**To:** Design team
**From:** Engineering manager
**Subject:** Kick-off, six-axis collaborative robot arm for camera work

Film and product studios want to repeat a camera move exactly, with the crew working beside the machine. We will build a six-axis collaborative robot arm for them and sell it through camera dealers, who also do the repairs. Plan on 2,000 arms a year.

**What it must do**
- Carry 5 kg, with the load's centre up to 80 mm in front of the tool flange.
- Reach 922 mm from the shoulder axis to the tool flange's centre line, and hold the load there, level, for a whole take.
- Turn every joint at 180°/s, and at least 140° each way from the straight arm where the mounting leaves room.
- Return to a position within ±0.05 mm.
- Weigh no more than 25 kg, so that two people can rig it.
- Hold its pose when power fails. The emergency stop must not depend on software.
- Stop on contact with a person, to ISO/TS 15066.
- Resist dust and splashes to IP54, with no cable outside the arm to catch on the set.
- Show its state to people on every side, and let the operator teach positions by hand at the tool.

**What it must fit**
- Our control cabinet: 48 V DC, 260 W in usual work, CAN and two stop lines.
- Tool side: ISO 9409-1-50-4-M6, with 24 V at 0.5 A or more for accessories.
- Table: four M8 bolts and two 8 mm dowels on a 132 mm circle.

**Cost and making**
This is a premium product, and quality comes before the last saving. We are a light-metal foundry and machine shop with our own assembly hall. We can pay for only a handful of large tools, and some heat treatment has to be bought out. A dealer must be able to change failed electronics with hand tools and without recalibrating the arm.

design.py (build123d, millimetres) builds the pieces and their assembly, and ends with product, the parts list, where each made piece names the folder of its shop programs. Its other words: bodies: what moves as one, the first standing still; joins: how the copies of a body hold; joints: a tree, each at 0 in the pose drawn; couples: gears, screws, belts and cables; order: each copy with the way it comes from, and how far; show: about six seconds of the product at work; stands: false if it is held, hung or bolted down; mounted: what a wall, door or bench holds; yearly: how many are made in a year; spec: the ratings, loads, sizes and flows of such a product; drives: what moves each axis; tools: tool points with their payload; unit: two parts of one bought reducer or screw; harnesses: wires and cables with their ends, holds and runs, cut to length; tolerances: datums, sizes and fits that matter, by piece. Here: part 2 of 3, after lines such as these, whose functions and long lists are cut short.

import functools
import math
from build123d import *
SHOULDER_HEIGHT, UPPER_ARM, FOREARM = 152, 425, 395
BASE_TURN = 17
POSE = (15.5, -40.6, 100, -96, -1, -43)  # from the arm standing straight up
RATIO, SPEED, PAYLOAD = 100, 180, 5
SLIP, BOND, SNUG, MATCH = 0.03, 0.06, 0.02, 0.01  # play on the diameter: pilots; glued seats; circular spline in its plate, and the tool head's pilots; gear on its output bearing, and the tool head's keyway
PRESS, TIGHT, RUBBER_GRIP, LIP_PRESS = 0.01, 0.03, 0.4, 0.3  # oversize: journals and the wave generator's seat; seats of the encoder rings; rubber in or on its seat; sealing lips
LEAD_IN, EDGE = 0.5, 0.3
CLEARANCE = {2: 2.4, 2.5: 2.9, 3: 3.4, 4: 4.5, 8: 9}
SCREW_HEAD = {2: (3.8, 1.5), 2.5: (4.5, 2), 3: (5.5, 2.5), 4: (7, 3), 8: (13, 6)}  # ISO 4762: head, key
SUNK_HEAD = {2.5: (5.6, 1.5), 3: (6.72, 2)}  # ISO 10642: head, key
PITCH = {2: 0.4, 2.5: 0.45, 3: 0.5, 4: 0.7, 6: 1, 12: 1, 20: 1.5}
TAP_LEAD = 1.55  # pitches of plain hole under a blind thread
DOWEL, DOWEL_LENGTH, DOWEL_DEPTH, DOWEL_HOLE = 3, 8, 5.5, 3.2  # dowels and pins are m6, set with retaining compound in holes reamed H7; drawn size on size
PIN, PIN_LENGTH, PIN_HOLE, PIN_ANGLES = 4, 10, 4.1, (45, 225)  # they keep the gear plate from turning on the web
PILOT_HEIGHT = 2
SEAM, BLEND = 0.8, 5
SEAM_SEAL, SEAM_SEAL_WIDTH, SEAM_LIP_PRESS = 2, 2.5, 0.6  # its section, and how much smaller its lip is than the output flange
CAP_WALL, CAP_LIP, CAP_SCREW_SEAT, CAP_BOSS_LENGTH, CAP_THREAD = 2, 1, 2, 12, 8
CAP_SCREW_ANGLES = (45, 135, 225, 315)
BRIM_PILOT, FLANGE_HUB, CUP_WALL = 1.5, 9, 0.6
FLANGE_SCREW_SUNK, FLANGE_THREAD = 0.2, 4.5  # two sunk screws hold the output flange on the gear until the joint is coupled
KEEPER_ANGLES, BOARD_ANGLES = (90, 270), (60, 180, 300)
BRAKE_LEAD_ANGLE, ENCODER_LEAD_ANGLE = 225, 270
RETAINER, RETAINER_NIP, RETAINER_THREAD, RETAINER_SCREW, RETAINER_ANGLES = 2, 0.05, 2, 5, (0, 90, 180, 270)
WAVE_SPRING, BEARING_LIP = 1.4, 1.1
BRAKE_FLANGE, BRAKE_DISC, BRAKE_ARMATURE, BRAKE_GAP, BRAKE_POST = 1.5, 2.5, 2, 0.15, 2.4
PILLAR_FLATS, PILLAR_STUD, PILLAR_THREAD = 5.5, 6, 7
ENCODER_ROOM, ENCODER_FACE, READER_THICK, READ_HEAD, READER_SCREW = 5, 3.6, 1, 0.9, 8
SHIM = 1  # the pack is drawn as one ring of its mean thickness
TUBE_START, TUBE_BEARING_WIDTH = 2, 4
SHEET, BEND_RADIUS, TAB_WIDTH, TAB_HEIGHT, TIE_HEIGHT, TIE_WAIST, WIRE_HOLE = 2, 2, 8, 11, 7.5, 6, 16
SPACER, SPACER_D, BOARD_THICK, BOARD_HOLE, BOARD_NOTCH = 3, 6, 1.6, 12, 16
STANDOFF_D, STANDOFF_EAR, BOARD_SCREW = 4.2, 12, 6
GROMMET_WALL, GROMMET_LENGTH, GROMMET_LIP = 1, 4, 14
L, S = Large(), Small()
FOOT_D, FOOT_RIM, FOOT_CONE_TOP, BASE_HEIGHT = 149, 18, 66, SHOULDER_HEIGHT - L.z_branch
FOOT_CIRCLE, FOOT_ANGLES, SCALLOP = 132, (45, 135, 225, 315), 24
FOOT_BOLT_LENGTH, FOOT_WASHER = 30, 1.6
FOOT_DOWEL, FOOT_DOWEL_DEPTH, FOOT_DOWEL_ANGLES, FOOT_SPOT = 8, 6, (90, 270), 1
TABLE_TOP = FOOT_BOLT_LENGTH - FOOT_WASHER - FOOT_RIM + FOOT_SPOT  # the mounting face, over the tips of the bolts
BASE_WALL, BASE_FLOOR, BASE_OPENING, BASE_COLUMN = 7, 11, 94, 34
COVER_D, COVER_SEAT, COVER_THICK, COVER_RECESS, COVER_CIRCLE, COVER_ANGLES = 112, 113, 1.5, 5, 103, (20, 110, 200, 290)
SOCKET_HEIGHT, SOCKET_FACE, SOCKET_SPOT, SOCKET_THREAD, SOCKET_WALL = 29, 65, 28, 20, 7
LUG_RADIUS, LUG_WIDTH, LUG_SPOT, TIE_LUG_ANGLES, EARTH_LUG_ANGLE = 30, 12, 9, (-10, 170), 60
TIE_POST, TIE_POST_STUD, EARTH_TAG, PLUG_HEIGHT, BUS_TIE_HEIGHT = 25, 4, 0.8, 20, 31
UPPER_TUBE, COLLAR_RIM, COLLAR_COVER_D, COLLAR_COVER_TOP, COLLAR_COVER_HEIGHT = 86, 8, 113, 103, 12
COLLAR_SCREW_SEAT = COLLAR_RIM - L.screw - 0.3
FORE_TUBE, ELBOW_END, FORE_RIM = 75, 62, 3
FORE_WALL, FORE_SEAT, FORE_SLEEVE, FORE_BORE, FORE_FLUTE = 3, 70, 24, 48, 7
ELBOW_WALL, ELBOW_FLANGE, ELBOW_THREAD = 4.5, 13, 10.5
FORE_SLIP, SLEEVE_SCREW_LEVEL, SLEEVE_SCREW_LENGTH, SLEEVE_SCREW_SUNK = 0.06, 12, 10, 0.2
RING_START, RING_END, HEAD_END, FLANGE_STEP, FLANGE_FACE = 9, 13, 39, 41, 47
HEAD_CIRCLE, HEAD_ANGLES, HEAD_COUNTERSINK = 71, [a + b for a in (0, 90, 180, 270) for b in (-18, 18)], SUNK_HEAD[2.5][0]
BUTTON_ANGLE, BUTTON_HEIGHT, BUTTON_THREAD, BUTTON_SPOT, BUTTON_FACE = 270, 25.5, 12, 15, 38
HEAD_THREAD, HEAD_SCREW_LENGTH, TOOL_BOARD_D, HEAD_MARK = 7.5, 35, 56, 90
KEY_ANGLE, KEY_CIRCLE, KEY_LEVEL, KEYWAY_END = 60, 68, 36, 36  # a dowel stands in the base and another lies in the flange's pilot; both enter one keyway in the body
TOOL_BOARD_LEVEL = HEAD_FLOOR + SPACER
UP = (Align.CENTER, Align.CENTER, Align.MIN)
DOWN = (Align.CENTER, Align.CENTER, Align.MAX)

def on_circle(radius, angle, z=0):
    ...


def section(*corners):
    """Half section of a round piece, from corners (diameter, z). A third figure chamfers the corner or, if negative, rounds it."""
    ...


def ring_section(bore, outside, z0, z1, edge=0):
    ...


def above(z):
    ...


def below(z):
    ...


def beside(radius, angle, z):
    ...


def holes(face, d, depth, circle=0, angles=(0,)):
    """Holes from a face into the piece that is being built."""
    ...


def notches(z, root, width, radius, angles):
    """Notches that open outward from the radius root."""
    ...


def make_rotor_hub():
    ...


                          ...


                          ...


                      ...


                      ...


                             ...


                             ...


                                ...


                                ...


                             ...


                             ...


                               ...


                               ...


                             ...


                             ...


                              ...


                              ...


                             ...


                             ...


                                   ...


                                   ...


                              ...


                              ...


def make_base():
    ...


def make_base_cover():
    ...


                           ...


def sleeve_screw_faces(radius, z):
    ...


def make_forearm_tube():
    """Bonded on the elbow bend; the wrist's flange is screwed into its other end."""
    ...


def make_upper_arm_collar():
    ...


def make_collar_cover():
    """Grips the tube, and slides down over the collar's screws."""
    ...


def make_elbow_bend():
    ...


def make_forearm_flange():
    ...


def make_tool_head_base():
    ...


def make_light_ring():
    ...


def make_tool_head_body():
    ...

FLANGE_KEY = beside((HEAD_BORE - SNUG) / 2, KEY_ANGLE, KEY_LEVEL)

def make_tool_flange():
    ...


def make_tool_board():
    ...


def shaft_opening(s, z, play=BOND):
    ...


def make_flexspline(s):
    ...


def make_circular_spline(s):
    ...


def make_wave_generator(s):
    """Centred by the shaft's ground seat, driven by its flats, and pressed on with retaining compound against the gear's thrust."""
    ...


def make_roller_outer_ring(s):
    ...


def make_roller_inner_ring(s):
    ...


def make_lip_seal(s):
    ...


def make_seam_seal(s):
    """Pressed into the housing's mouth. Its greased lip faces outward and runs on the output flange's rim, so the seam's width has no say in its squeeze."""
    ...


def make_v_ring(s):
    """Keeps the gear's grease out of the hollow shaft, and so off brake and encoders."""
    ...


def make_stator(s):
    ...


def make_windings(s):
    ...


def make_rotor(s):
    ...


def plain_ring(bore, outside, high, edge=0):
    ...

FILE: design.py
def inner_ring(bore, outside, width):
    with BuildPart() as part:
        revolve(ring_section(bore, bore + 0.32 * (outside - bore), 0, width, EDGE), Axis.Z)
        with Locations((0, 0, width / 2)):
            Torus((bore + outside) / 4, (outside - bore) / 7)  # the row of balls is drawn as one ridge
    return part.part


def outer_ring(bore, outside, width):
    with BuildPart() as part:
        revolve(ring_section(bore + 0.32 * (outside - bore) + 0.4, outside, 0, width, EDGE), Axis.Z)
        with Locations((0, 0, width / 2)):
            Torus((bore + outside) / 4, (outside - bore) / 7 + 0.04, mode=Mode.SUBTRACT)
    return part.part


def make_bearing_inner_ring(s): return inner_ring(s.journal, s.bearing_d, s.bearing_width)
def make_bearing_outer_ring(s): return outer_ring(s.journal, s.bearing_d, s.bearing_width)
def make_tube_bearing_inner_ring(s): return inner_ring(s.tube_journal, s.tube_bearing_d, TUBE_BEARING_WIDTH)
def make_tube_bearing_outer_ring(s): return outer_ring(s.tube_journal, s.tube_bearing_d, TUBE_BEARING_WIDTH)
def make_wave_spring(s): return plain_ring(s.bearing_d - 4.6, s.bearing_d - 0.4, WAVE_SPRING)  # three waves; drawn as a plain ring of its working height
def make_board_spacer(): return plain_ring(3.2, SPACER_D, SPACER)
def make_board_standoff(): return plain_ring(3, STANDOFF_D, SHEET + SPACER)
def make_shaft_shim(s): return plain_ring(s.shaft_bore + 1, s.flats, SHIM)
def make_tube_shim(s): return plain_ring(s.tube_journal + BOND, s.tube_shim, SHIM)


def make_brake_body(s):
    coil = s.z_brake + BRAKE_FLANGE + BRAKE_DISC + BRAKE_ARMATURE + BRAKE_GAP
    with BuildPart() as part:  # its springs and coil are not drawn
        with BuildSketch(above(s.z_brake)):
            Circle(s.brake_d / 2)
            with Locations(*[Rot(0, 0, a) * Pos(s.pillar_circle / 2 - 3, 0) for a in s.pillars]):
                SlotCenterToCenter(6, 8)
        extrude(amount=BRAKE_FLANGE)
        revolve(ring_section(0, s.brake_d, coil, s.z_encoder), Axis.Z)
        with Locations(*[on_circle(s.brake_d / 2 - 1.5, a + 45, s.z_brake) for a in s.pillars]):
            Cylinder(BRAKE_POST / 2, coil - s.z_brake, align=UP)
        holes(above(s.z_encoder), s.seat + 5, s.z_encoder - s.z_brake)
        holes(above(s.z_brake + BRAKE_FLANGE), CLEARANCE[3], BRAKE_FLANGE, s.pillar_circle, s.pillars)
    return part.part


def make_brake_armature(s):
    front = s.z_brake + BRAKE_FLANGE + BRAKE_DISC
    with BuildPart() as part:
        revolve(ring_section(s.seat + 5, s.brake_d, front, front + BRAKE_ARMATURE), Axis.Z)
        extrude(notches(front, s.brake_d / 2 - 2.8, BRAKE_POST + 0.2, BRAKE_POST, [a + 45 for a in s.pillars]), BRAKE_ARMATURE, mode=Mode.SUBTRACT)
    return part.part


def make_brake_disc(s):
    front = s.z_brake + BRAKE_FLANGE
    with BuildPart() as part:
        revolve(ring_section(0, s.brake_d - 7, front, front + BRAKE_DISC), Axis.Z)
        extrude(shaft_opening(s, front), BRAKE_DISC, mode=Mode.SUBTRACT)
    return part.part


def make_motor_encoder_ring(s):
    """Pressed on until its lip clamps the shims on the shaft's end. A puller under its stepped rim draws off both rings and the tube's bearing."""
    z, hub, lip, rim = s.z_encoder, s.seat + 3.6, s.shaft_bore + 0.6, s.encoder_d - 7
    mouth, stop = z - 8, s.z_shaft_end + SHIM
    with BuildPart() as part:
        revolve(section((0, mouth), (hub, mouth), (hub, z + 0.5), (rim + 3, z + 0.5), (rim + 3, z + 1.8), (s.encoder_d, z + 1.8), (s.encoder_d, s.z_rings), (rim, s.z_rings), (rim, z + 1.6),
                        (s.seat + 1, z + 1.6), (s.seat + 1, stop + 1), (lip, stop + 1), (lip, stop), (0, stop)), Axis.Z)
        extrude(shaft_opening(s, mouth, -TIGHT), stop - mouth, mode=Mode.SUBTRACT)
    return part.part


def make_output_encoder_ring(s):
    """Pressed on until it clamps the shims on the cable tube's shoulder; the bearing follows it."""
    bore, hub, nose, outside = s.tube_journal + PRESS - TIGHT, s.tube + 2, s.tube_journal + 1.6, s.encoder_d - 9
    with BuildPart() as part:
        revolve(section((bore, s.z_tube_step + SHIM), (hub, s.z_tube_step + SHIM), (hub, s.z_rings - 1.5), (outside, s.z_rings - 1.5), (outside, s.z_rings), (nose, s.z_rings), (nose, s.z_tube_bearing),
                        (bore, s.z_tube_bearing)), Axis.Z)
    return part.part


def make_encoder_reader(s):
    """Centred on the cable tube's bearing."""
    with BuildPart() as part:
        revolve(ring_section(s.tube_bearing_d + BOND, s.reader_d, s.z_reader, s.z_wire_plate), Axis.Z)
        holes(above(s.z_wire_plate), CLEARANCE[3], READER_THICK, s.pillar_circle, s.pillars)
        with Locations((s.encoder_d / 2 - 1.75, 0, s.z_reader), (6 - s.encoder_d / 2, 0, s.z_reader)):
            Box(3.5, 5, READ_HEAD, align=DOWN)  # a read head over each ring
        with Locations(Rot(0, 0, ENCODER_LEAD_ANGLE) * Pos(s.reader_d / 2 - 5, 0, s.z_reader)):
            Box(4, 8, 3, align=DOWN)  # where its leads come out
    return part.part


def make_bus_grommet(s):
    """Sits in the board's middle and grips the bus on the axis. The knife slit by which it goes round the wires is not drawn"""
    neck, top = BOARD_HOLE + RUBBER_GRIP, BOARD_THICK + GROMMET_WALL
    with BuildPart() as part:
        revolve(section((s.bundle, -GROMMET_WALL, -1), (GROMMET_LIP, -GROMMET_WALL, LEAD_IN), (GROMMET_LIP, 0), (neck, 0), (neck, BOARD_THICK), (GROMMET_LIP, BOARD_THICK),
                        (GROMMET_LIP, top, LEAD_IN), (s.bundle, top, -1)), Axis.Z)
    return part.part


def standoff(length, stud):
    with BuildPart() as part:
        with BuildSketch():
            RegularPolygon(PILLAR_FLATS / 2, 6, major_radius=False, rotation=30)
        extrude(amount=length)
        Cylinder(1.5, stud, align=DOWN)
        holes(above(length), 3, PILLAR_THREAD)
    return part.part


def make_pillar(s): return standoff(s.pillar, PILLAR_STUD)
def make_tie_post(): return standoff(TIE_POST, TIE_POST_STUD)


# ---- Standard parts
def key_socket(z, flats, depth):
    with BuildSketch(above(z), mode=Mode.PRIVATE) as sketch:
        RegularPolygon(flats / 2, 6, major_radius=False)
    extrude(sketch.sketch, -depth, mode=Mode.SUBTRACT)


@functools.cache
def make_cap_screw(d, length):
    head, key = SCREW_HEAD[d]
    with BuildPart() as part:
        revolve(section((0, -length), (d, -length, d / 10), (d, 0), (head, 0), (head, d, d / 10), (0, d)), Axis.Z)
        key_socket(d, key, 0.55 * d)
    return part.part


@functools.cache
def make_sunk_screw(d, length):
    head, key = SUNK_HEAD[d]
    with BuildPart() as part:
        revolve(section((0, -length), (d, -length, d / 10), (d, (d - head) / 2), (head, 0), (0, 0)), Axis.Z)
        key_socket(0, key, 1.1)
    return part.part


def make_reader_screw():
    """ISO 7380 M3: its low head stays clear of the drive board."""
    with BuildPart() as part:
        revolve(section((0, -READER_SCREW), (3, -READER_SCREW, 0.3), (3, 0), (5.7, 0), (5.7, 1.65, -1.4), (0, 1.65)), Axis.Z)
        key_socket(1.65, 2, 1.1)
    return part.part


def make_grease_plug():
    with BuildPart() as part:
        revolve(section((0, -4), (3, -4, 0.35), (3, 0), (0, 0)), Axis.Z)
        key_socket(0, 1.5, 1.5)
    return part.part


def make_foot_washer(): return plain_ring(8.4, 16, FOOT_WASHER)
def make_dowel(): return plain_ring(0, DOWEL, DOWEL_LENGTH, DOWEL / 10)
def make_plate_pin(): return plain_ring(0, PIN, PIN_LENGTH, PIN / 10)


def make_base_socket():
    """M23 panel socket with an M20 x 1.5 stud."""
    with BuildPart() as part:
        revolve(section((0, -10), (SOCKET_THREAD, -10, 1), (SOCKET_THREAD, 0), (26, 0), (26, 10, 1), (23, 10), (23, 22, LEAD_IN), (19, 22), (19, 10), (0, 10)), Axis.Z)
        with Locations((0, 0, 10)), PolarLocations(5.5, 8):
            Cylinder(1, 8, align=UP)
    return part.part


def make_tool_socket():
    """Flush M8 panel socket, eight contacts; an angled plug screws down into it."""
    with BuildPart() as part:
        revolve(section((0, -13), (10, -13), (10, -8), (BUTTON_THREAD, -8, LEAD_IN), (BUTTON_THREAD, 0), (14, 0), (14, 1.5, LEAD_IN), (8, 1.5), (8, -6), (5.8, -6), (5.8, 1), (0, 1)), Axis.Z)
        holes(above(1), 0.8, 5, 4.2, [k * 360 / 7 for k in range(7)])
        holes(above(1), 0.8, 5)
    return part.part


def make_teach_button():
    with BuildPart() as part:  # plunger and case are drawn as one, and like the sockets without the O-ring under the collar
        revolve(section((0, -18), (10.5, -18), (10.5, -12), (BUTTON_THREAD, -12, LEAD_IN), (BUTTON_THREAD, 0), (14, 0), (14, 1.5, LEAD_IN), (10, 1.5), (10, 0.3), (9, 0.3), (9, 1.8, EDGE), (0, 1.8)), Axis.Z)
        with Locations((-2.5, 0, -18), (2.5, 0, -18)):
            Box(0.5, 2, 5, align=DOWN)
    return part.part


# ---- Where everything stands. Each link's frame is that of the arm standing straight up, turned by the joints below it.
def frame(origin, x, z):
    return Plane(origin, x_dir=x, z_dir=z).location


FLIP = Rot(180, 0, 0)
BASE = Pos(0, 0, TABLE_TOP) * Rot(0, 0, BASE_TURN + 90)
LINK1 = BASE * Rot(0, 0, POSE[0] - 90)
LINK2 = LINK1 * Pos(0, 0, SHOULDER_HEIGHT) * Rot(POSE[1], 0, 0)
LINK3 = LINK2 * Pos(0, 0, UPPER_ARM) * Rot(POSE[2], 0, 0)
LINK4 = LINK3 * Pos(-S.z_branch - S.branch, 0, FOREARM) * Rot(POSE[3], 0, 0)
LINK5 = LINK4 * Pos(0, 0, S.z_branch + S.branch) * Rot(0, 0, POSE[4])
HEAD = LINK5 * Rot(90, 0, 0) * Rot(0, 0, POSE[5]) * Pos(0, 0, S.z_branch)
ELBOW = LINK3 * frame((-L.branch, 0, 0), (0, 0, 1), (1, 0, 0))
SIZE = (L, L, L, S, S, S)
UNIT = [LINK1 * frame((0, 0, BASE_HEIGHT), (-1, 0, 0), (0, 0, 1)), LINK2 * frame((-L.branch, 0, 0), (0, 0, 1), (-1, 0, 0)), LINK2 * frame((-L.branch, 0, UPPER_ARM), (0, 0, -1), (-1, 0, 0)),
        LINK3 * frame((-S.z_branch, 0, FOREARM), (0, 0, -1), (1, 0, 0)), LINK4 * frame((0, 0, S.z_branch), (1, 0, 0), (0, 0, -1)), LINK5 * frame((0, -S.z_branch, 0), (0, 0, -1), (0, 1, 0))]
BRANCH = [unit * beside(s.branch, 0, s.z_branch).location for unit, s in zip(UNIT, SIZE)]
OUTPUT = [BASE * Pos(0, 0, BASE_HEIGHT), BRANCH[0], ELBOW * FLIP, BRANCH[4], BRANCH[5], HEAD * FLIP]
SLEEVE_SCREWS = [BRANCH[3] * face.location for face in sleeve_screw_faces(FORE_TUBE / 2 - SLEEVE_SCREW_SUNK, FORE_RIM + SLEEVE_SCREW_LEVEL)]


def placed(frames, piece, z=0, circle=0, angles=(0,), turn=Location()):
    """Copies of a piece in each frame, at one level or several, round a bolt circle."""
    return [f * Rot(0, 0, a) * Pos(circle / 2, 0, level) * turn * piece for f in frames for level in (z if isinstance(z, tuple) else (z,)) for a in angles]


if __name__ == "__main__":
    large, small, large_out, small_out = UNIT[:3], UNIT[3:], OUTPUT[:3], OUTPUT[3:]
    assembly = Compound(children=[
        BASE * make_base(),  # Base-1
        BASE * Pos(0, 0, COVER_RECESS - COVER_THICK) * make_base_cover(),  # Base cover-1
        *placed([BASE], make_cap_screw(3, 8), COVER_RECESS - COVER_THICK, COVER_CIRCLE, COVER_ANGLES, FLIP),  # Base cover screw
        BASE * beside(SOCKET_FACE, 0, SOCKET_HEIGHT).location * make_base_socket(),  # Base socket-1
        *placed([BASE], make_foot_washer(), FOOT_RIM - FOOT_SPOT, FOOT_CIRCLE, FOOT_ANGLES),  # Foot washer
        *placed([BASE], make_cap_screw(8, FOOT_BOLT_LENGTH), FOOT_RIM - FOOT_SPOT + FOOT_WASHER, FOOT_CIRCLE, FOOT_ANGLES),  # Foot bolt
        *[BASE * Pos(on_circle(LUG_RADIUS, a, BASE_FLOOR - FOOT_SPOT)) * Rot(0, 0, 90) * make_tie_post() for a in TIE_LUG_ANGLES],  # Tie post
        BASE * Pos(on_circle(LUG_RADIUS, EARTH_LUG_ANGLE, BASE_FLOOR - FOOT_SPOT + EARTH_TAG)) * make_cap_screw(4, 5),  # Earth screw-1
        *placed(large, make_large_housing()),  # Large housing
        *placed(large, make_large_cap_gasket(), L.length),  # Large cap gasket
        *placed(large, make_large_cap(), L.length),  # Large cap
        *placed(large, make_seam_seal(L)),  # Large seam seal
        *placed(large_out, make_large_output_flange()),  # Large output flange
        *placed(large_out, make_large_cable_tube()),  # Large cable tube
        *placed(large_out, make_large_tube_grommet(), -PILOT_HEIGHT, turn=FLIP),  # Large tube grommet
        *placed(large_out, make_grease_plug(), -PILOT_HEIGHT, L.teeth_d - 8, [180], FLIP),  # Grease plug
        *placed(large_out, make_flexspline(L)),  # Large flexspline
        *placed(large_out, make_roller_outer_ring(L)),  # Large crossed roller outer ring
        *placed(large_out, make_lip_seal(L)),  # Large lip seal
        *placed(large_out, make_v_ring(L)),  # Large V-ring
        *placed(large_out, make_cap_screw(L.keeper, L.keeper_length), L.z_keeper, L.circle, KEEPER_ANGLES),  # Large keeper screw
        *placed(large_out, make_sunk_screw(L.keeper, L.flange_screw_length), FLANGE_SCREW_SUNK, L.flange_circle, L.flange_screws, FLIP),  # Large flange screw
        *placed(large_out, make_cap_screw(L.screw, L.screw_length), L.z_heads, L.circle, L.holes),  # Large coupling screw
        *placed(large, make_roller_inner_ring(L)),  # Large crossed roller inner ring
        *placed(large, make_circular_spline(L)),  # Large circular spline
        *placed(large, make_wave_generator(L)),  # Large wave generator
        *placed(large, make_large_gear_plate()),  # Large gear plate
        *placed(large, make_cap_screw(L.screw, L.spline_screw_length), L.z_spline_screw, L.spline_circle, L.spline_holes),  # Large spline screw
        *placed(large, make_cap_screw(L.plate_screw, L.plate_screw_length), L.z_plate_screw, L.plate_circle, L.plate_screws),  # Large plate screw
        *placed(large, make_large_bearing_retainer(), L.z_retainer),  # Large bearing retainer
        *placed(large, make_cap_screw(RETAINER_THREAD, RETAINER_SCREW), L.z_retainer + RETAINER_SCREW, L.retainer_circle, RETAINER_ANGLES),  # Retainer screw
        *placed(large, make_large_motor_shaft()),  # Large motor shaft
        *placed(large, make_bearing_inner_ring(L), (L.z_front_bearing, L.z_rear_bearing)),  # Large bearing inner ring
        *placed(large, make_bearing_outer_ring(L), (L.z_front_bearing, L.z_rear_bearing)),  # Large bearing outer ring
        *placed(large, make_wave_spring(L), L.z_rear_bearing + L.bearing_width),  # Large wave washer
        *placed(large, make_stator(L)),  # Large motor stator
        *placed(large, make_windings(L)),  # Large motor windings
        *placed(large, make_rotor(L)),  # Large motor rotor
        *placed(large, make_brake_body(L)),  # Large brake body
        *placed(large, make_brake_armature(L)),  # Large brake armature
        *placed(large, make_brake_disc(L)),  # Large brake disc
        *placed(large, make_pillar(L), L.z_brake + BRAKE_FLANGE, L.pillar_circle, L.pillars),  # Large pillar
        *placed(large, make_motor_encoder_ring(L)),  # Large motor encoder ring
        *placed(large_out, make_output_encoder_ring(L)),  # Large output encoder ring
        *placed(large, make_shaft_shim(L), L.z_shaft_end),  # Large shaft shim
        *placed(large_out, make_tube_shim(L), L.z_tube_step),  # Large tube shim
        *placed(large_out, make_tube_bearing_inner_ring(L), L.z_tube_bearing),  # Large tube bearing inner ring
        *placed(large, make_tube_bearing_outer_ring(L), L.z_tube_bearing),  # Large tube bearing outer ring
        *placed(large, make_encoder_reader(L)),  # Large encoder reader
        *placed(large, make_large_wire_plate(), L.z_wire_plate),  # Large wire plate
        *placed(large, make_large_drive_board(), L.z_board),  # Large drive board
        *placed(large, make_bus_grommet(L), L.z_board),  # Large bus grommet
        *placed(small, make_small_housing()),  # Small housing
        *placed(small, make_small_cap_gasket(), S.length),  # Small cap gasket
        *placed(small, make_small_cap(), S.length),  # Small cap
        *placed(small, make_seam_seal(S)),  # Small seam seal
        *placed(small_out, make_small_output_flange()),  # Small output flange
        *placed(small_out, make_small_cable_tube()),  # Small cable tube
        *placed(small_out, make_small_tube_grommet(), -PILOT_HEIGHT, turn=FLIP),  # Small tube grommet
        *placed(small_out, make_grease_plug(), -PILOT_HEIGHT, S.teeth_d - 8, [180], FLIP),  # Grease plug
        *placed(small_out, make_flexspline(S)),  # Small flexspline
        *placed(small_out, make_roller_outer_ring(S)),  # Small crossed roller outer ring
        *placed(small_out, make_lip_seal(S)),  # Small lip seal
        *placed(small_out, make_v_ring(S)),  # Small V-ring
        *placed(small_out, make_cap_screw(S.keeper, S.keeper_length), S.z_keeper, S.circle, KEEPER_ANGLES),  # Small keeper screw
        *placed(small_out, make_sunk_screw(S.keeper, S.flange_screw_length), FLANGE_SCREW_SUNK, S.flange_circle, S.flange_screws, FLIP),  # Small flange screw
        *placed(small_out, make_cap_screw(S.screw, S.screw_length), S.z_heads, S.circle, S.holes),  # Small coupling screw
        *placed(small, make_roller_inner_ring(S)),  # Small crossed roller inner ring
        *placed(small, make_circular_spline(S)),  # Small circular spline
        *placed(small, make_wave_generator(S)),  # Small wave generator
        *placed(small, make_small_gear_plate()),  # Small gear plate
        *placed(small, make_cap_screw(S.screw, S.spline_screw_length), S.z_spline_screw, S.spline_circle, S.spline_holes),  # Small spline screw
        *placed(small, make_cap_screw(S.plate_screw, S.plate_screw_length), S.z_plate_screw, S.plate_circle, S.plate_screws),  # Small plate screw
        *placed(small, make_small_bearing_retainer(), S.z_retainer),  # Small bearing retainer
        *placed(small, make_cap_screw(RETAINER_THREAD, RETAINER_SCREW), S.z_retainer + RETAINER_SCREW, S.retainer_circle, RETAINER_ANGLES),  # Retainer screw
        *placed(small, make_small_motor_shaft()),  # Small motor shaft
        *placed(small, make_bearing_inner_ring(S), (S.z_front_bearing, S.z_rear_bearing)),  # Small bearing inner ring
        *placed(small, make_bearing_outer_ring(S), (S.z_front_bearing, S.z_rear_bearing)),  # Small bearing outer ring
        *placed(small, make_wave_spring(S), S.z_rear_bearing + S.bearing_width),  # Small wave washer
        *placed(small, make_stator(S)),  # Small motor stator
        *placed(small, make_windings(S)),  # Small motor windings
        *placed(small, make_rotor(S)),  # Small motor rotor
        *placed(small, make_brake_body(S)),  # Small brake body
        *placed(small, make_brake_armature(S)),  # Small brake armature
        *placed(small, make_brake_disc(S)),  # Small brake disc
        *placed(small, make_pillar(S), S.z_brake + BRAKE_FLANGE, S.pillar_circle, S.pillars),  # Small pillar
        *placed(small, make_motor_encoder_ring(S)),  # Small motor encoder ring
        *placed(small_out, make_output_encoder_ring(S)),  # Small output encoder ring
        *placed(small, make_shaft_shim(S), S.z_shaft_end),  # Small shaft shim
        *placed(small_out, make_tube_shim(S), S.z_tube_step),  # Small tube shim
        *placed(small_out, make_tube_bearing_inner_ring(S), S.z_tube_bearing),  # Small tube bearing inner ring
        *placed(small, make_tube_bearing_outer_ring(S), S.z_tube_bearing),  # Small tube bearing outer ring
        *placed(small, make_encoder_reader(S)),  # Small encoder reader
        *placed(small, make_small_wire_plate(), S.z_wire_plate),  # Small wire plate
        *placed(small, make_small_drive_board(), S.z_board),  # Small drive board
        *placed(small, make_bus_grommet(S), S.z_board),  # Small bus grommet
        *placed(large, make_rotor_hub()),  # Rotor hub
        *placed(large, make_plate_pin(), L.z_web - DOWEL_DEPTH, L.circle, PIN_ANGLES),  # Plate pin
        *placed(small, make_plate_pin(), S.z_web - DOWEL_DEPTH, S.circle, PIN_ANGLES),  # Plate pin
        *placed(large, make_reader_screw(), L.z_wire_plate + SHEET, L.pillar_circle, L.pillars),  # Reader screw
        *placed(large, make_board_standoff(), L.z_wire_plate, L.pillar_circle, BOARD_ANGLES),  # Board standoff
        *placed(small, make_reader_screw(), S.z_wire_plate + SHEET, S.pillar_circle, S.pillars),  # Reader screw
        *placed(small, make_board_standoff(), S.z_wire_plate, S.pillar_circle, BOARD_ANGLES),  # Board standoff
        *placed([HEAD], make_board_spacer(), TOOL_BOARD_LEVEL - SPACER, S.pillar_circle, BOARD_ANGLES),  # Board spacer
        *placed(large, make_cap_screw(3, BOARD_SCREW), L.z_board + BOARD_THICK, L.pillar_circle, BOARD_ANGLES),  # Board screw
        *placed(small, make_cap_screw(3, BOARD_SCREW), S.z_board + BOARD_THICK, S.pillar_circle, BOARD_ANGLES),  # Board screw
        *placed(large, make_cap_screw(2.5, 8), L.length + CAP_SCREW_SEAT, L.cap_circle, CAP_SCREW_ANGLES),  # Cap screw
        *placed(small, make_cap_screw(2.5, 8), S.length + CAP_SCREW_SEAT, S.cap_circle, CAP_SCREW_ANGLES),  # Cap screw
        *placed(large_out, make_dowel(), -DOWEL_DEPTH, L.circle),  # Dowel
        *placed(small_out, make_dowel(), -DOWEL_DEPTH, S.circle),  # Dowel
        *placed(BRANCH[1:3], make_dowel(), -DOWEL_DEPTH, L.circle),  # Dowel
        *placed(BRANCH[3:4], make_dowel(), -DOWEL_DEPTH, S.circle),  # Dowel
        *placed([HEAD], make_dowel(), RING_END - DOWEL_DEPTH, KEY_CIRCLE, [KEY_ANGLE]),  # Dowel
        *placed([HEAD * FLANGE_KEY.location], make_dowel(), -DOWEL_DEPTH),  # Dowel
        *placed(BRANCH[1:3], make_upper_arm_collar()),  # Upper arm collar
        *placed(BRANCH[1:3], make_cap_screw(4, 12), COLLAR_SCREW_SEAT, L.circle, L.holes),  # Collar screw
        *placed(BRANCH[1:3], make_collar_cover(), COLLAR_RIM),  # Collar cover
        BRANCH[1] * Pos(0, 0, COLLAR_RIM) * make_upper_arm_tube(),  # Upper arm tube-1
        ELBOW * make_elbow_bend(),  # Elbow bend-1
        BRANCH[3] * Pos(0, 0, FORE_RIM) * make_forearm_tube(),  # Forearm tube-1
        BRANCH[3] * make_forearm_flange(),  # Forearm flange-1
        *placed(BRANCH[3:4], make_cap_screw(3, 10), FORE_RIM, S.circle, S.holes),  # Forearm screw
        *placed(SLEEVE_SCREWS, make_sunk_screw(3, SLEEVE_SCREW_LENGTH)),  # Sleeve screw
        HEAD * make_tool_head_base(),  # Tool head base-1
        HEAD * Pos(0, 0, TOOL_BOARD_LEVEL) * make_tool_board(),  # Tool board-1
        HEAD * Pos(0, 0, TOOL_BOARD_LEVEL) * make_bus_grommet(S),  # Small bus grommet-4
        *placed([HEAD], make_cap_screw(3, 10), TOOL_BOARD_LEVEL + BOARD_THICK, S.pillar_circle, BOARD_ANGLES),  # Tool board screw
        HEAD * Pos(0, 0, RING_START) * make_light_ring(),  # Light ring-1
        HEAD * make_tool_head_body(),  # Tool head body-1
        HEAD * beside(BUTTON_FACE, BUTTON_ANGLE, BUTTON_HEIGHT).location * make_teach_button(),  # Teach button-1
        HEAD * beside(BUTTON_FACE, BUTTON_ANGLE - 180, BUTTON_HEIGHT).location * make_tool_socket(),  # Tool socket-1
        HEAD * make_tool_flange(),  # Tool flange-1
        *placed([HEAD], make_sunk_screw(2.5, HEAD_SCREW_LENGTH), FLANGE_STEP, HEAD_CIRCLE, HEAD_ANGLES),  # Tool flange screw
    ])


# ---- The product
JOINTS = ("base", "shoulder", "elbow", "wrist 1", "wrist 2", "wrist 3")
LINKS = ("foot", "turret", "upper arm", "forearm", "wrist link 1", "wrist link 2", "tool head")
GLOSS, ANODISED = "black paint", "black anodised"
CAST, WROUGHT, BENDING = "aluminium A356", "aluminium 6061-T6", "aluminium 5052-H32"  # the housings are A356-T6, heat treated before they are machined


def at(f, x=0, y=0, z=0):
    return [round(v, 4) for v in (f * Pos(x, y, z)).position]


def way(f, x=0, y=0, z=0):
    return [round(v, 7) for v in (f * Pos(x, y, z)).position - f.position]


def run_of(name, count, lot=0):
    return [f"{name}-{lot * count + k + 1}" for k in range(count)]


def each(j, piece, count):
    return run_of(f"{SIZE[j].name} {piece}", count, j % 3)


def one(j, piece):
    return each(j, piece, 1)[0]


def tapped(face, d, depth, circle=0, angles=(0,), male=False, blind=False):
    depth -= blind * TAP_LEAD * PITCH[d]
    return [{"male": male, "d": d, "pitch": PITCH[d], "from": at(face.location, *on_circle(circle / 2, a)), "to": at(face.location, *on_circle(circle / 2, a, -depth))} for a in angles]


def made(name, material, finish, **more):
    return {name: {"folder": name.lower().replace(" ", "_"), "material": material, "finish": finish, **more}}


def bought(name, sold_as, material=None, finish=None, grams=None, **more):
    return {name: {"bought": sold_as, **{k: v for k, v in (("material", material), ("finish", finish), ("grams", grams)) if v}, **more}}


def screw(name, d, length):
    return bought(name, f"ISO4762 M{d}x{length}", finish="blackened steel")

def joint_pieces(s):
    n, g = s.name, (lambda large, small: large if s is L else small)
    gear = "strain wave reducer, high-torque hollow hat set SHG-{}, {} to 1, {} N m at 2000 rpm, {} N m lasting, {} N m peak".format(s.gear_size, RATIO, *s.gear_torques)
    rollers = f"crossed roller bearing {s.roller_bore} x {s.roller_d} x {s.roller_width + 1}, with centring rim, {g(21.8, 5.8)} kN, moment {g(258, 74)} N m"
    balls = f"deep groove ball bearing {s.bearing}-2RS, {s.journal} x {s.bearing_d} x {s.bearing_width}"
    steady = f"deep groove ball bearing {s.tube_bearing}-ZZ, {s.tube_journal} x {s.tube_bearing_d} x {TUBE_BEARING_WIDTH}"
    motor = f"frameless torque motor {s.stator} x {s.stack}, bore {s.rotor_bore}, {s.motor_torque} N m, 48 V"
    brake = f"spring-applied brake {s.brake_torque} N m, 48 V, slim, bore {s.seat}"
    encoder = f"dual magnetic ring encoder {s.encoder_d}, absolute, 17 bit motor side, 19 bit output side"
    return {
        **made(f"{n} housing", CAST, GLOSS, threads=tapped(beside(s.branch, 0, s.z_branch), s.screw, s.branch_flange, s.circle, s.holes)
               + tapped(above(s.length), 2.5, CAP_THREAD, s.cap_circle, CAP_SCREW_ANGLES, blind=True) + tapped(above(s.z_brake), 3, s.z_brake - s.z_bulkhead, s.pillar_circle, s.pillars)),
        **made(f"{n} cap", "aluminium A380", GLOSS),
        **made(f"{n} cap gasket", "rubber NBR", "black rubber"),
        **made(f"{n} bearing retainer", "steel DC01", "steel", threads=tapped(above(RETAINER), RETAINER_THREAD, RETAINER, s.retainer_circle, RETAINER_ANGLES)),
        **made(f"{n} output flange", "steel C45", "nickel", threads=tapped(above(s.flange + BRIM_PILOT), 3, s.flange + BRIM_PILOT + PILOT_HEIGHT, s.teeth_d - 8, [180])),
        **made(f"{n} cable tube", WROUGHT, "aluminium"),
        **made(f"{n} tube grommet", "rubber NBR", "black rubber"),
        **made(f"{n} gear plate", WROUGHT, "aluminium", threads=tapped(above(s.z_web), s.plate_screw, s.plate + PILOT_HEIGHT, s.plate_circle, s.plate_screws)),
        **made(f"{n} motor shaft", "stainless steel 303", "stainless steel"),
        **made(f"{n} wire plate", BENDING, "aluminium"),
        **made(f"{n} drive board", "FR4", "green"),
        **bought(f"{n} flexspline", gear, "alloy steel", "bright steel", g(113, 45), threads=tapped(above(s.z_roller), s.keeper, s.brim, s.circle, KEEPER_ANGLES)),
        **bought(f"{n} circular spline", gear, "ductile iron", "grey steel", g(168, 40)),
        **bought(f"{n} wave generator", gear, "bearing steel", "bright steel", g(170, 28)),
        **bought(f"{n} crossed roller outer ring", rollers, "bearing steel", "ground steel", g(459, 172),
                 threads=tapped(above(s.z_roller + FLANGE_THREAD), s.keeper, FLANGE_THREAD, s.flange_circle, s.flange_screws)),
        **bought(f"{n} crossed roller inner ring", rollers, "bearing steel", "ground steel", g(420, 110), threads=tapped(above(s.z_spline), s.screw, 9, s.spline_circle, s.spline_holes)),
        **bought(f"{n} lip seal", f"rotary shaft seal {s.roller_circle - 0.5} x {s.roller_circle + 5.5} x {s.brim}, nbr", "rubber NBR", "black rubber", g(4, 2)),
        **bought(f"{n} seam seal", f"rotary shaft seal {s.flange_d} x {s.seal_seat} x {SEAM_SEAL_WIDTH}, thin section, steel insert, no spring, nbr", "rubber NBR", "black rubber", g(3, 2)),
        **bought(f"{n} shaft shim", f"precision shim ring {s.shaft_bore + 1} x {s.flats} x {SHIM}, steel", "steel strip, cold rolled", "steel", g(0.5, 0.3)),
        **bought(f"{n} tube shim", f"shim ring {s.tube_journal} x {s.tube_shim} x {SHIM}, steel, DIN 988", "steel strip, cold rolled", "steel", g(1.8, 1)),
        **bought(f"{n} V-ring", f"V-ring shaft seal {s.v_ring}, nbr", "rubber NBR", "black rubber", g(1.6, 0.6)),
        **bought(f"{n} motor stator", motor, "laminated silicon steel", "steel", g(291, 69)),
        **bought(f"{n} motor windings", motor, "copper, potted", "copper", g(170, 43)),
        **bought(f"{n} motor rotor", motor, "steel ring with neodymium magnets", "nickel", g(191, 49)),
        **bought(f"{n} bearing inner ring", balls, "bearing steel", "bright steel", g(10, 4)),
        **bought(f"{n} bearing outer ring", balls, "bearing steel", "bright steel", g(12, 4)),
        **bought(f"{n} tube bearing inner ring", steady, "bearing steel", "bright steel", g(2, 0.9)),
        **bought(f"{n} tube bearing outer ring", steady, "bearing steel", "bright steel", g(2.4, 1)),
        **bought(f"{n} bus grommet", f"split cable grommet {s.bundle} x {BOARD_HOLE} x {BOARD_THICK}, silicone", "silicone", "black rubber", 0.5),
        **bought(f"{n} wave washer", f"wave spring washer for bearing {s.bearing}, {s.bearing_d - 0.4} x {s.bearing_d - 4.6} x {s.wave_strip}, 3 waves, {s.wave_free} free, {s.wave_force} N",
                 "spring steel", "bright steel", g(0.9, 0.4)),
        **bought(f"{n} brake body", brake, "mild steel S235", "zinc steel", g(245, 36)),
        **bought(f"{n} brake armature", brake, "mild steel S235", "grey steel", g(42, 9)),
        **bought(f"{n} brake disc", brake, "steel disc with linings", "black", g(21, 4)),
        **bought(f"{n} motor encoder ring", encoder, "steel with a magnetic rim", "black", g(24, 13)),
        **bought(f"{n} output encoder ring", encoder, "steel with a magnetic rim", "dark grey", g(12, 5)),
        **bought(f"{n} encoder reader", encoder, "glass-epoxy board", "blue plastic", g(11, 5)),
        **bought(f"{n} pillar", f"hexagon standoff M3 x {s.pillar}, male and female", "brass", "brass", g(4, 3),
                 threads=tapped(above(0), 3, PILLAR_STUD, male=True) + tapped(above(s.pillar), 3, PILLAR_THREAD)),
        **screw(f"{n} keeper screw", s.keeper, s.keeper_length),
        **bought(f"{n} flange screw", f"ISO10642 M{s.keeper}x{s.flange_screw_length}", finish="blackened steel"),
        **screw(f"{n} coupling screw", s.screw, s.screw_length),
        **screw(f"{n} spline screw", s.screw, s.spline_screw_length),
        **screw(f"{n} plate screw", s.plate_screw, s.plate_screw_length)}


def drawing(datums, *features):
    return {"general": "ISO 2768-mK", "datums": datums, "features": list(features)}


def fit(d, z, size, **more):
    return {"at": [0, d / 2, z], "size": size, **more}


def face_at(d, z, band=0.05):
    return {"at": [0, d / 2, z], "place": band}


def joint_tolerances(s):
    """The levels leave +-0.15 in the seam and +-0.3 under the encoder rings; the bought parts add up to +-0.3 and +-0.5."""
    n, register = s.name, s.z_web + 1.2
    return {
        f"{n} housing": drawing([[0, s.register / 2 + 1, s.z_web], [0, s.register / 2, register]], fit(s.register, register, "H7"), fit(s.seal_seat, SEAM + 1.5, "H9", position=0.1),
                                *[fit(d, z + 3, "H7", position=0.03) for d, z in ((s.stator, s.z_stack), (s.bearing_d, s.z_rear_bearing))], face_at(s.seal_seat + 1.2, SEAM), face_at(s.bearing_d, s.z_brake, 0.1)),
        f"{n} output flange": drawing([[0, s.pilot / 2 + 1, s.flange], [0, (s.pilot - SLIP) / 2, s.flange + 0.5]], fit(s.flange_d, s.flange / 2, "h9", position=0.1, ra=0.8),
                                      fit(s.tube, s.z_roller, "H7"), face_at(s.pilot + 2, 0), face_at(s.tube - 1, TUBE_START)),
        f"{n} cable tube": drawing([[0, s.tube_bore / 2 + 0.5, TUBE_START], [0, s.tube_outside / 2, s.z_roller]], fit(s.tube_outside, s.z_roller, "js7"), face_at(s.tube - 0.5, s.z_tube_step, 0.1)),
        f"{n} gear plate": drawing([[0, s.spline_d / 2 - 0.5, s.z_plate], [0, s.spline_d / 2, s.z_plate - 1]], fit(s.bearing_d, s.z_front_bearing + 2, "H7", position=0.02), face_at(s.register + 1, s.z_web)),
        f"{n} motor shaft": drawing([[0, s.shoulder / 2 - 0.5, s.z_front_bearing + s.bearing_width], [0, (s.journal + PRESS) / 2, s.z_front_bearing + 2]],
                                    fit(s.seat + PRESS, s.z_plate + 1, "js5", position=0.01), {"at": [(s.seat - BOND) / 2, 0, s.z_shaft_end - 2], "size": "js5"}, face_at(s.shaft_bore + 1, s.z_shaft_end, 0.1))}


def housing_side(j):
    s = SIZE[j]
    single = ("housing", "cap", "cap gasket", "crossed roller inner ring", "circular spline", "gear plate", "wave washer", "motor stator", "motor windings", "brake body", "brake armature",
              "bearing retainer", "seam seal", "tube bearing outer ring", "encoder reader", "wire plate", "drive board", "bus grommet")
    return ([one(j, p) for p in single] + each(j, "spline screw", s.spline_count) + each(j, "plate screw", len(s.plate_screws)) + each(j, "bearing outer ring", 2) + each(j, "pillar", 3)
            + run_of("Retainer screw", 4, j) + run_of("Plate pin", 2, j) + run_of("Reader screw", 3, j) + run_of("Board standoff", 3, j) + run_of("Board screw", 3, j) + run_of("Cap screw", 4, j))


def output_side(j):
    single = ("output flange", "cable tube", "tube shim", "tube grommet", "flexspline", "crossed roller outer ring", "lip seal", "V-ring", "output encoder ring",
              "tube bearing inner ring")
    return [one(j, p) for p in single] + each(j, "keeper screw", 2) + each(j, "flange screw", 2) + each(j, "coupling screw", SIZE[j].count) + [f"Grease plug-{j + 1}", f"Dowel-{j + 1}"]


def rotor_side(j):
    return [one(j, p) for p in ("motor shaft", "motor rotor", "wave generator", "brake disc", "shaft shim", "motor encoder ring")] + each(j, "bearing inner ring", 2) + [f"Rotor hub-{j + 1}"] * (j < 3)


def joint_joins(j):
    shaft, tube, carrier = one(j, "motor shaft"), one(j, "cable tube"), f"Rotor hub-{j + 1}" if j < 3 else one(j, "motor shaft")
    return [[one(j, "motor stator"), one(j, "housing"), "glue"], [one(j, "motor rotor"), carrier, "glue"], *[[carrier, shaft, "glue"]] * (j < 3),
            *[[ring, shaft, "press"] for ring in each(j, "bearing inner ring", 2)], *[[one(j, "wave generator"), shaft, how] for how in ("press", "glue")], [one(j, "motor encoder ring"), shaft, "press"],
            *[[one(j, p), tube, "press"] for p in ("output flange", "output encoder ring", "tube bearing inner ring")], [one(j, "tube grommet"), one(j, "output flange"), "press"],
            [one(j, "lip seal"), one(j, "crossed roller outer ring"), "press"], [one(j, "V-ring"), tube, "press"], [one(j, "seam seal"), one(j, "housing"), "press"],
            [one(j, "bus grommet"), one(j, "drive board"), "press"], *[[pin, one(j, "gear plate"), "press"] for pin in run_of("Plate pin", 2, j)],
            *[[post, one(j, "wire plate"), "press"] for post in run_of("Board standoff", 3, j)]]


def put(copies, f, travel, **more):
    """A step along a frame's z: from above it, or from below if travel is negative."""
    return {"put": [copies] if isinstance(copies, str) else copies, "from": way(f, z=math.copysign(1, travel)), "travel": abs(travel), **more}


def unit_steps(j):
    """A joint is built, wired, run and calibrated on the bench. The motor's encoder ring is pressed on while the shaft's gear end stands on an anvil
    inside the open flexspline, so that no bearing takes the force; the output flange with its tube closes the gear afterwards."""
    s, f, far = SIZE[j], UNIT[j], SIZE[j].length + 5
    inner, outer = each(j, "bearing inner ring", 2), each(j, "bearing outer ring", 2)
    motor_end = ([one(j, p) for p in ("brake body", "brake armature", "brake disc")], each(j, "pillar", 3), f"@J{j + 1} motor ring")
    rear = (one(j, "tube shim"), one(j, "output encoder ring"), [one(j, "tube bearing inner ring"), one(j, "tube bearing outer ring")], one(j, "encoder reader"), f"@J{j + 1} wire plate",
            run_of("Reader screw", 3, j), one(j, "drive board"), run_of("Board screw", 3, j), one(j, "bus grommet"))
    return [
        {"group": f"J{j + 1} motor ring", "steps": [{"put": [one(j, "motor encoder ring")]}, put(one(j, "shaft shim"), f, -10)]},
        {"group": f"J{j + 1} wire plate", "steps": [{"put": [one(j, "wire plate")]}, put(run_of("Board standoff", 3, j), f, -10)]},
        {"group": f"J{j + 1} plate", "steps": [
            {"put": [one(j, "gear plate")]}, put([inner[0], outer[0]], f, -20), put(one(j, "bearing retainer"), f, -20), put(run_of("Retainer screw", 4, j), f, 20), put(run_of("Plate pin", 2, j), f, 20)]},
        {"group": f"J{j + 1} rotor", "steps": [
            {"put": [one(j, "motor shaft")]}, *[put(f"Rotor hub-{j + 1}", f, far)] * (j < 3), put(one(j, "motor rotor"), f, far), put([inner[1], outer[1]], f, 40),
            put(f"@J{j + 1} plate", f, -40), put(one(j, "wave generator"), f, -30)]},
        {"group": f"J{j + 1} gear", "steps": [
            {"put": [one(j, "flexspline")]}, put([one(j, "crossed roller outer ring"), one(j, "crossed roller inner ring")], f, far), put(each(j, "keeper screw", 2), f, 40), put(one(j, "lip seal"), f, far),
            put(one(j, "circular spline"), f, far), put(f"@J{j + 1} rotor", f, far), put(each(j, "spline screw", s.spline_count), f, far)]},
        {"group": f"J{j + 1} output", "steps": [
            {"put": [one(j, "output flange")]}, put(one(j, "cable tube"), f, 30), put(one(j, "V-ring"), f, far), put(one(j, "tube grommet"), f, -10), put(f"Grease plug-{j + 1}", f, -10)]},
        {"group": f"J{j + 1}", "steps": [
            {"put": [one(j, "housing")]}, put([one(j, "motor stator"), one(j, "motor windings")], f, -far), put(one(j, "wave washer"), f, -far), put(f"@J{j + 1} gear", f, -far),
            put(each(j, "plate screw", len(s.plate_screws)), f, far), *[put(c, f, far) for c in motor_end],
            put(f"@J{j + 1} output", f, -far), put(each(j, "flange screw", 2), f, -20), put(one(j, "seam seal"), f, -10), *[put(c, f, far) for c in rear]]}]


def coupling_screws(j):
    """They pass the board's notches and the web's windows. A dead joint is turned by hand to where they line up, with its brake's release button held."""
    return put(each(j, "coupling screw", SIZE[j].count), UNIT[j], SIZE[j].length + 15)


def coupling_steps(j, group=None):
    return [put(f"Dowel-{j + 1}", UNIT[j], 20), put(group or f"@J{j + 1}", UNIT[j], 30), coupling_screws(j)]


def collar_steps(j):
    """The collar is screwed to its joint while no tube stands in the driver's way."""
    return [{"put": [f"@J{j + 1}"]}, *[put(c, BRANCH[j], 60) for c in (f"Dowel-{j + 6}", f"Upper arm collar-{j}", run_of("Collar screw", L.count, j - 1))]]


def cap_steps(j):
    return [put(c, UNIT[j], 20) for c in (one(j, "cap gasket"), one(j, "cap"), run_of("Cap screw", 4, j))]


AXES = [way(LINK1, z=1), way(LINK2, x=1), way(LINK3, x=1), way(LINK4, x=1), way(LINK5, z=1), way(HEAD, z=1)]
CARRIER = ("turret", "upper arm", "upper arm", "forearm", "wrist link 1", "wrist link 2")  # the link that each motor stands in
DOWEL_SEATS = ("Base-1", "Large housing-1", "Elbow bend-1", "Small housing-2", "Small housing-3", "Tool head base-1", "Large housing-2", "Large housing-3", "Small housing-1",
               "Tool head base-1", "Tool flange-1")
SOCKET = BASE * beside(SOCKET_FACE, 0, SOCKET_HEIGHT).location
BUTTON, TOOL_SOCKET = (HEAD * beside(BUTTON_FACE, a, BUTTON_HEIGHT).location for a in (BUTTON_ANGLE, BUTTON_ANGLE - 180))

# ---- Wiring
# +48V: from the control box through the base socket; 5.5 A in usual work. The box has the braking resistor, from 52 V, and an electronic breaker: 12 A after 3 s, 25 A at once.
#   It goes from board to board: AWG16 on XT30 plugs (15 A, 30 A peak) to the elbow; beyond, behind the 6.3 A fuse F1 of the elbow's board, on three wires and three 3 A contacts a pole.
#   Wrists and tool take 5.3 A at their rated loads. Earth goes from the socket to a screw of its own in the base.
# Stop: the box's two-channel safety relay feeds two 48 V lines, behind a 1.6 A fuse and ahead of the diode to +48V, so that no turning motor can keep them up.
#   +48V_SAFE (1.1 A; lowered to 24 V once the brakes have lifted) is the only supply of brake coils and gate drivers. ENABLE lets the gate and brake signals through a buffer on each board.
#   Either line alone takes the torque away and closes all brakes, without a processor; the box tries each at every start, and the boards read them back.
#   A processor in reset does the same to its joint, by pull-downs ahead of the buffer. When +48V_SAFE opens, the brake coils swing it to their clamps' -27 V; a diode keeps that from the gate supply.
#   The stop button has the motors brake, and opens both lines after 0.3 s at the latest. +48V stays on, and with it the braking resistor and the processors, which watch the stop.
#   To move the arm by hand, the box feeds +48V_SAFE alone, and the button SW1 under a joint's cap lifts that brake while it is held.
# 12 V for the gate drivers and 3.3 V for processor, CAN and encoders: made on each drive board. 24 V, 1 A: made on the tool board for light ring and tool socket.
# Each drive board: J1 and J2 the bus; J3 the motor, from three half bridges (large 11 A, 16 A peak; small 1.5 A, 3 A peak); J4 the brake, behind the 0.5 A fuse F2; J5 both encoders.
#   Large board: J7 and J8 CAN and the stop lines; J6 the fused bus to the wrist, used at the elbow.
# Tool board: J1 the bus, ended by 120 ohms; J2 the tool socket, limited to 0.7 A; J3 the teach button.
# Each joint gets the harness through its cable tube on the bench, and is tested with it; its far end is plugged as the joint is coupled. A wrist's own housing is pinned there after threading.
#   The bus is loose high-flex wire, fastened with every joint in the middle of its range. The CAN pair's twist and the sleeve under each tie are not drawn
POWER_PINS, SIGNAL_PINS = ("GND", "+48V"), ("+48V_SAFE", "CANH", "CANL", "ENABLE")
WRIST_PINS = (*("+48V", "GND") * 3, "CANH", "CANL", "+48V_SAFE", "ENABLE")
BUS_COLOURS = {"+48V": "red", "GND": "black", "CANH": "yellow", "CANL": "green", "+48V_SAFE": "orange", "ENABLE": "violet"}
PHASES = (("MOTOR_U", "red"), ("MOTOR_V", "white"), ("MOTOR_W", "blue"))
BRAKE_LEADS = (("+48V_BRAKE", "orange"), ("BRAKE", "brown"))
ENCODER_LEADS = (("+3V3", "red"), ("GND", "black"), ("ENC_SCK", "yellow"), ("ENC_MISO", "green"), ("ENC_CS1", "blue"), ("ENC_CS2", "white"))
M8_COLOURS = ("white", "brown", "green", "yellow", "grey", "pink", "blue", "red")  # the leads of contacts 1 to 8 of an eight-pin M8 socket, DIN 47100
TOOL_LEADS = (("+24V_TOOL", 5), ("GND", 8), ("DI1", 4), ("DI2", 3), ("DO1", 7), ("DO2", 6), ("AIN", 1), ("AOUT", 2))  # for each pin of the tool board's J2: net, and contact of the socket
BUS_AMPS, SAFE_AMPS = (12, 12, 12, 5.3, 3.8, 2.3, 0.7), (1.1, 0.85, 0.6, 0.33, 0.22, 0.11, 0.01)  # to each joint and to the tool
BUS_LENGTHS = (180, 180, 415, 565, 140, 140, 115)  # from hold to hold
BOWS = {  # from a hold over the board into each plug: length, and the top of the bow
    L: {"J1": (27, (6, -2, 9)), "J2": (29, (44, 4, 11)), "J6": (31, (0, -6, 16)), "J7": (42, (8, -7, 17)), "J8": (36, (42, -9, 16))},
    S: {"J1": (24, (6, 0, 11.5)), "J2": (23, (26, 0, 11.5))}}


def leads(nets, a, b, size, amps):
    return [[net, f"{a}.{k + 1}", f"{b}.{k + 1}", f"AWG{size} {colour} PTFE", amps] for k, (net, colour) in enumerate(nets)]


def plug(j, ref, **more):
    return {"board": one(j, "drive board") if j < 6 else "Tool board-1", "ref": ref, **more}


def bus_end(j, ref, name, **more):
    """One end of a bus harness: its plugs, the hold before them, and the runs between. J1 and J6 come from the cable tube, J2 from the branch."""
    s, f, board = (SIZE[j], UNIT[j], SIZE[j].z_board) if j < 6 else (S, HEAD, TOOL_BOARD_LEVEL)
    if ref == "J2":
        hold = {"tie": one(j, "wire plate"), "at": at(f, s.riser, 0, s.z_wire_plate + TIE_HEIGHT)}
    else:
        hold = {"by": one(j, "bus grommet") if j < 6 else "Small bus grommet-4", "at": at(f, z=board + BOARD_THICK / 2)}
    hold |= {"along": way(f, z=1), "after": hold.get("by", more.get("after"))}
    refs = {name: ref, f"{name} signals": {"J1": "J7", "J2": "J8"}[ref]} if s is L and ref != "J6" else {name: ref}
    runs = [[end, BOWS[s][r][0], at(f * Pos(0, 0, board + BOARD_THICK), *BOWS[s][r][1]), f"{name} hold"] for end, r in refs.items()]
    return {end: plug(j, r, keyed="like bus sockets have the same pins", **more) for end, r in refs.items()}, {f"{name} hold": hold}, runs


def in_tube(j):
    return [at(UNIT[j], z=z) for z in (-PILOT_HEIGHT - 2, SIZE[j].z_tube_end)]


def in_branch(j):
    return [at(UNIT[j], SIZE[j].riser + 1, 0, SIZE[j].z_branch + 14)]


def in_link(j):
    return [at(BRANCH[j], z=20)]


def bus_wires(k, a, b):
    """From the end a, nearer the base, to the end b."""
    power, signal, share = (16, 24, 1) if k < 3 else (22, 24, 3) if k == 3 else (24, 26, 3)
    sizes = {**dict.fromkeys(POWER_PINS, (power, round(BUS_AMPS[k] / share, 2))), **dict.fromkeys(SIGNAL_PINS, (signal, 0.05)), "+48V_SAFE": (signal, SAFE_AMPS[k])}
    plugs = {"": POWER_PINS, " signals": SIGNAL_PINS} if k < 3 else {"": WRIST_PINS}
    return [["+48V_WRIST>+48V" if (k, net) == (3, "+48V") else net, f"{a}{which}.{pin + 1}", f"{b}{which}.{pin + 1}", f"AWG{sizes[net][0]} {BUS_COLOURS[net]} PTFE flex", sizes[net][1]]
            for which, nets in plugs.items() for pin, net in enumerate(nets)]


def on_bench(j):
    return {"after": f"Board screw-{3 * j + 3}", **({"fitted_in_place": True} if SIZE[j] is S else {})}


def coupled(j):
    return {"after": f"@J{j + 1}"}


def bus(k, start, end, points, first, last, laid):
    """first, last: when each end is plugged; laid: when the harness goes in."""
    a, b = bus_end(k - 1, start, "from", **first), bus_end(k, end, "to", **last)
    middle = ["from hold", BUS_LENGTHS[k], *points, "to hold"]  # only in the upper arm it doesn't twist, and is sleeved
    return {"name": f"Bus to {(*JOINTS, 'tool')[k]}", "after": laid["after"], "ends": a[0] | b[0], "holds": a[1] | b[1],
            "runs": [*a[2], {"via": middle, "cover": "braid"} if k == 2 else middle, *b[2]], "wires": bus_wires(k, "from", "to")}


def base_harnesses():
    """The socket's tails end in a pair of plugs, which are reached through the base's cover. They lie at rest between two posts: the bus comes down along the second, and its twist ends at that tie."""
    ends, holds, runs = bus_end(0, "J1", "to", **on_bench(0))
    tag, later = BASE * Rot(0, 0, EARTH_LUG_ANGLE) * Pos(LUG_RADIUS, 0, BASE_FLOOR - FOOT_SPOT), {"after": "@J1"}
    *pins, earth = [at(SOCKET, *on_circle(5.5, 45 * k, -10)) for k in range(7)]
    cups = {"on": "Base socket-1", "by": "solder", "out": way(SOCKET, z=-1)}
    pair = lambda mate, side, **more: {f"plug{which}": {"by": kind, "mates": f"{mate}.plug{which}", "at": at(BASE, x, y, PLUG_HEIGHT), "out": way(BASE, x=side), "row": way(BASE, z=1), **more}
                                       for which, kind, x, y in (("", "XT30", 0, -6), (" signals", "JST SM 4", 0, 6))}
    tails = {f"socket{which}": {**cups, "at": spots[0], "pins": dict(zip("1234", spots))} for which, spots in (("", pins[4:]), (" signals", pins[:4]))}
    return [{"name": "Base tails", "after": "Tie post-1", "ends": tails | pair("Bus to base", 1), "wires": bus_wires(0, "socket", "plug"),
             "holds": {"tie": {"tie": "Tie post-1", "at": at(BASE, LUG_RADIUS - 0.5, 0, PLUG_HEIGHT), "along": way(BASE, x=1)}},
             "runs": [["socket", 27, "tie"], ["socket signals", 29, "tie"], ["tie", 21, "plug"], ["tie", 20, "plug signals"]]},
            {"name": "Bus to base", **on_bench(0), "wires": bus_wires(0, "plug", "to"),
             "ends": pair("Base tails", -1, **later) | ends,
             "holds": {"tie": {"tie": "Tie post-2", "at": at(BASE, 0.5 - LUG_RADIUS, 0, BUS_TIE_HEIGHT), "along": way(BASE, z=1), **later}, **holds},
             "runs": [["plug", 28, "tie"], ["plug signals", 26, "tie"], ["tie", BUS_LENGTHS[0], *in_tube(0), "to hold"], *runs]},
            {"name": "Earth", "after": "Earth screw-1", "ends": {"pin": {**cups, "at": earth}, "tag": {"on": "Earth screw-1", "by": "ring M4", "at": at(tag), "out": way(tag, x=-1), "row": way(tag, z=1)}},
             "runs": [["pin", 60, "tag"]], "wires": [["PE", "pin.1", "tag.1", "AWG16 green-yellow PTFE"]]}]


def unit_leads(j, name, piece, ref, nets, size, amps, angle, radius, z, length, bow):
    """The leads of a bought unit, up through their notch in the board."""
    s, f = SIZE[j], UNIT[j] * Rot(0, 0, angle)
    start = {"on": one(j, piece), "by": "lead", "at": at(f, radius, 0, z), "out": way(f, z=1) if ref == "J3" else way(f, x=1), "row": way(f, y=1)}
    points = [at(f, radius, 0, s.z_brake + 1)] * (ref == "J3") + [at(f, s.board_notch + 3, 0, s.z_board), at(UNIT[j], *bow[:2], s.z_board + bow[2])]
    return {"name": f"J{j + 1} {name}", "after": f"Board screw-{3 * j + 3}", "ends": {name: start, "plug": plug(j, ref, **{"fitted_in_place": True} if ref == "J3" else {})},
            "runs": [[name, length, *points, "plug"]], "wires": leads(nets, name, "plug", size, amps)}


def joint_harnesses(j):
    s, g = SIZE[j], (lambda large, small: large if j < 3 else small)
    return [unit_leads(j, "motor", "motor windings", "J3", PHASES, g(16, 22), g(11, 1.5), s.motor_lead, s.lead_radius, s.z_stack_end + s.winding, g(65, 60), g((-21, 40, 5), (-15, 20, 13.8))),
            unit_leads(j, "brake", "brake body", "J4", BRAKE_LEADS, 26, g(0.25, 0.1), BRAKE_LEAD_ANGLE, s.brake_d / 2, s.z_encoder - 3, 50, g((-31, -27, 15), (-21.5, -16, 13.5))),
            unit_leads(j, "encoder", "encoder reader", "J5", ENCODER_LEADS, 30, 0.05, ENCODER_LEAD_ANGLE, s.reader_d / 2 - 3, s.z_reader - 1.5, g(40, 37), g((-4, -40, 14), (-3, -26, 13)))]


HARNESSES = [
    *base_harnesses(),
    bus(1, "J2", "J1", in_branch(0) + in_tube(1), {"after": "@upper arm"}, on_bench(1), on_bench(1)),
    bus(2, "J2", "J2", in_branch(1) + in_link(1) + in_link(2) + in_branch(2), {"after": "@upper tube"}, {"after": "@elbow"}, {"after": "@upper tube"}),
    bus(3, "J6", "J2", in_tube(2)[::-1] + [at(ELBOW, 12, 0, 45), at(ELBOW, ELBOW_END, 0, L.branch)] + in_link(3) + in_branch(3), on_bench(2), {"after": "@wrist"}, on_bench(2)),
    *[bus(j + 1, "J1", "J2", in_tube(j)[::-1] + in_branch(j + 1), on_bench(j), coupled(j), on_bench(j)) for j in (3, 4)],
    bus(6, "J1", "J1", in_tube(5)[::-1], on_bench(5), {"after": "Tool board screw-3"}, on_bench(5)),
    *[harness for j in range(6) for harness in joint_harnesses(j)],
    {"name": "Tool socket", "after": "Tool socket-1", "runs": [["socket", 24, "plug"]],
     "wires": [[net, f"socket.{contact}", f"plug.{k + 1}", f"AWG28 {M8_COLOURS[contact - 1]} PTFE", 0.7 if k < 2 else 0.1] for k, (net, contact) in enumerate(TOOL_LEADS)],
     "ends": {"socket": {"on": "Tool socket-1", "by": "lead", "at": at(TOOL_SOCKET, z=-13), "out": way(TOOL_SOCKET, z=-1), "row": way(TOOL_SOCKET, x=1), "pitch": 1}, "plug": plug(6, "J2")}},
    {"name": "Teach button", "after": "Teach button-1", "runs": [["button", 22, "plug"]], "wires": leads((("BUTTON", "white"), ("GND", "black")), "button", "plug", 26, 0.01),
     "ends": {"button": {"on": "Teach button-1", "by": "solder", "at": at(BUTTON, z=-23), "out": way(BUTTON, z=-1), "row": way(BUTTON, x=1), "pitch": 5}, "plug": plug(6, "J3")}}]

product = {
    "name": "Six-axis collaborative robot arm",
    "yearly": 2000,
    "pieces": {
        **joint_pieces(L), **joint_pieces(S),
        **made("Base", CAST, GLOSS, threads=tapped(above(BASE_HEIGHT), L.screw, L.branch_flange, L.circle, L.holes) + tapped(above(BASE_FLOOR), 3, BASE_FLOOR - COVER_RECESS, COVER_CIRCLE, COVER_ANGLES)
               + tapped(beside(SOCKET_FACE, 0, SOCKET_HEIGHT), SOCKET_THREAD, SOCKET_WALL)
               + [t for d, angles in ((3, TIE_LUG_ANGLES), (4, [EARTH_LUG_ANGLE])) for t in tapped(above(BASE_FLOOR - FOOT_SPOT), d, BASE_FLOOR - FOOT_SPOT - COVER_RECESS, 2 * LUG_RADIUS, angles)]),
        **made("Base cover", BENDING, "aluminium"),
        **made("Rotor hub", WROUGHT, "aluminium"),
        **made("Upper arm collar", WROUGHT, ANODISED),
        **made("Collar cover", "rubber NBR", "black rubber"),
        **made("Upper arm tube", WROUGHT, GLOSS),
        **made("Elbow bend", CAST, GLOSS, threads=tapped(below(0), L.screw, ELBOW_THREAD, L.circle, L.holes, blind=True)),
        **made("Forearm tube", WROUGHT, GLOSS),
        **made("Forearm flange", WROUGHT, ANODISED, threads=[t for face in sleeve_screw_faces(FORE_SEAT / 2, FORE_RIM + SLEEVE_SCREW_LEVEL) for t in tapped(face, 3, (FORE_SEAT - FORE_BORE) / 2)]),
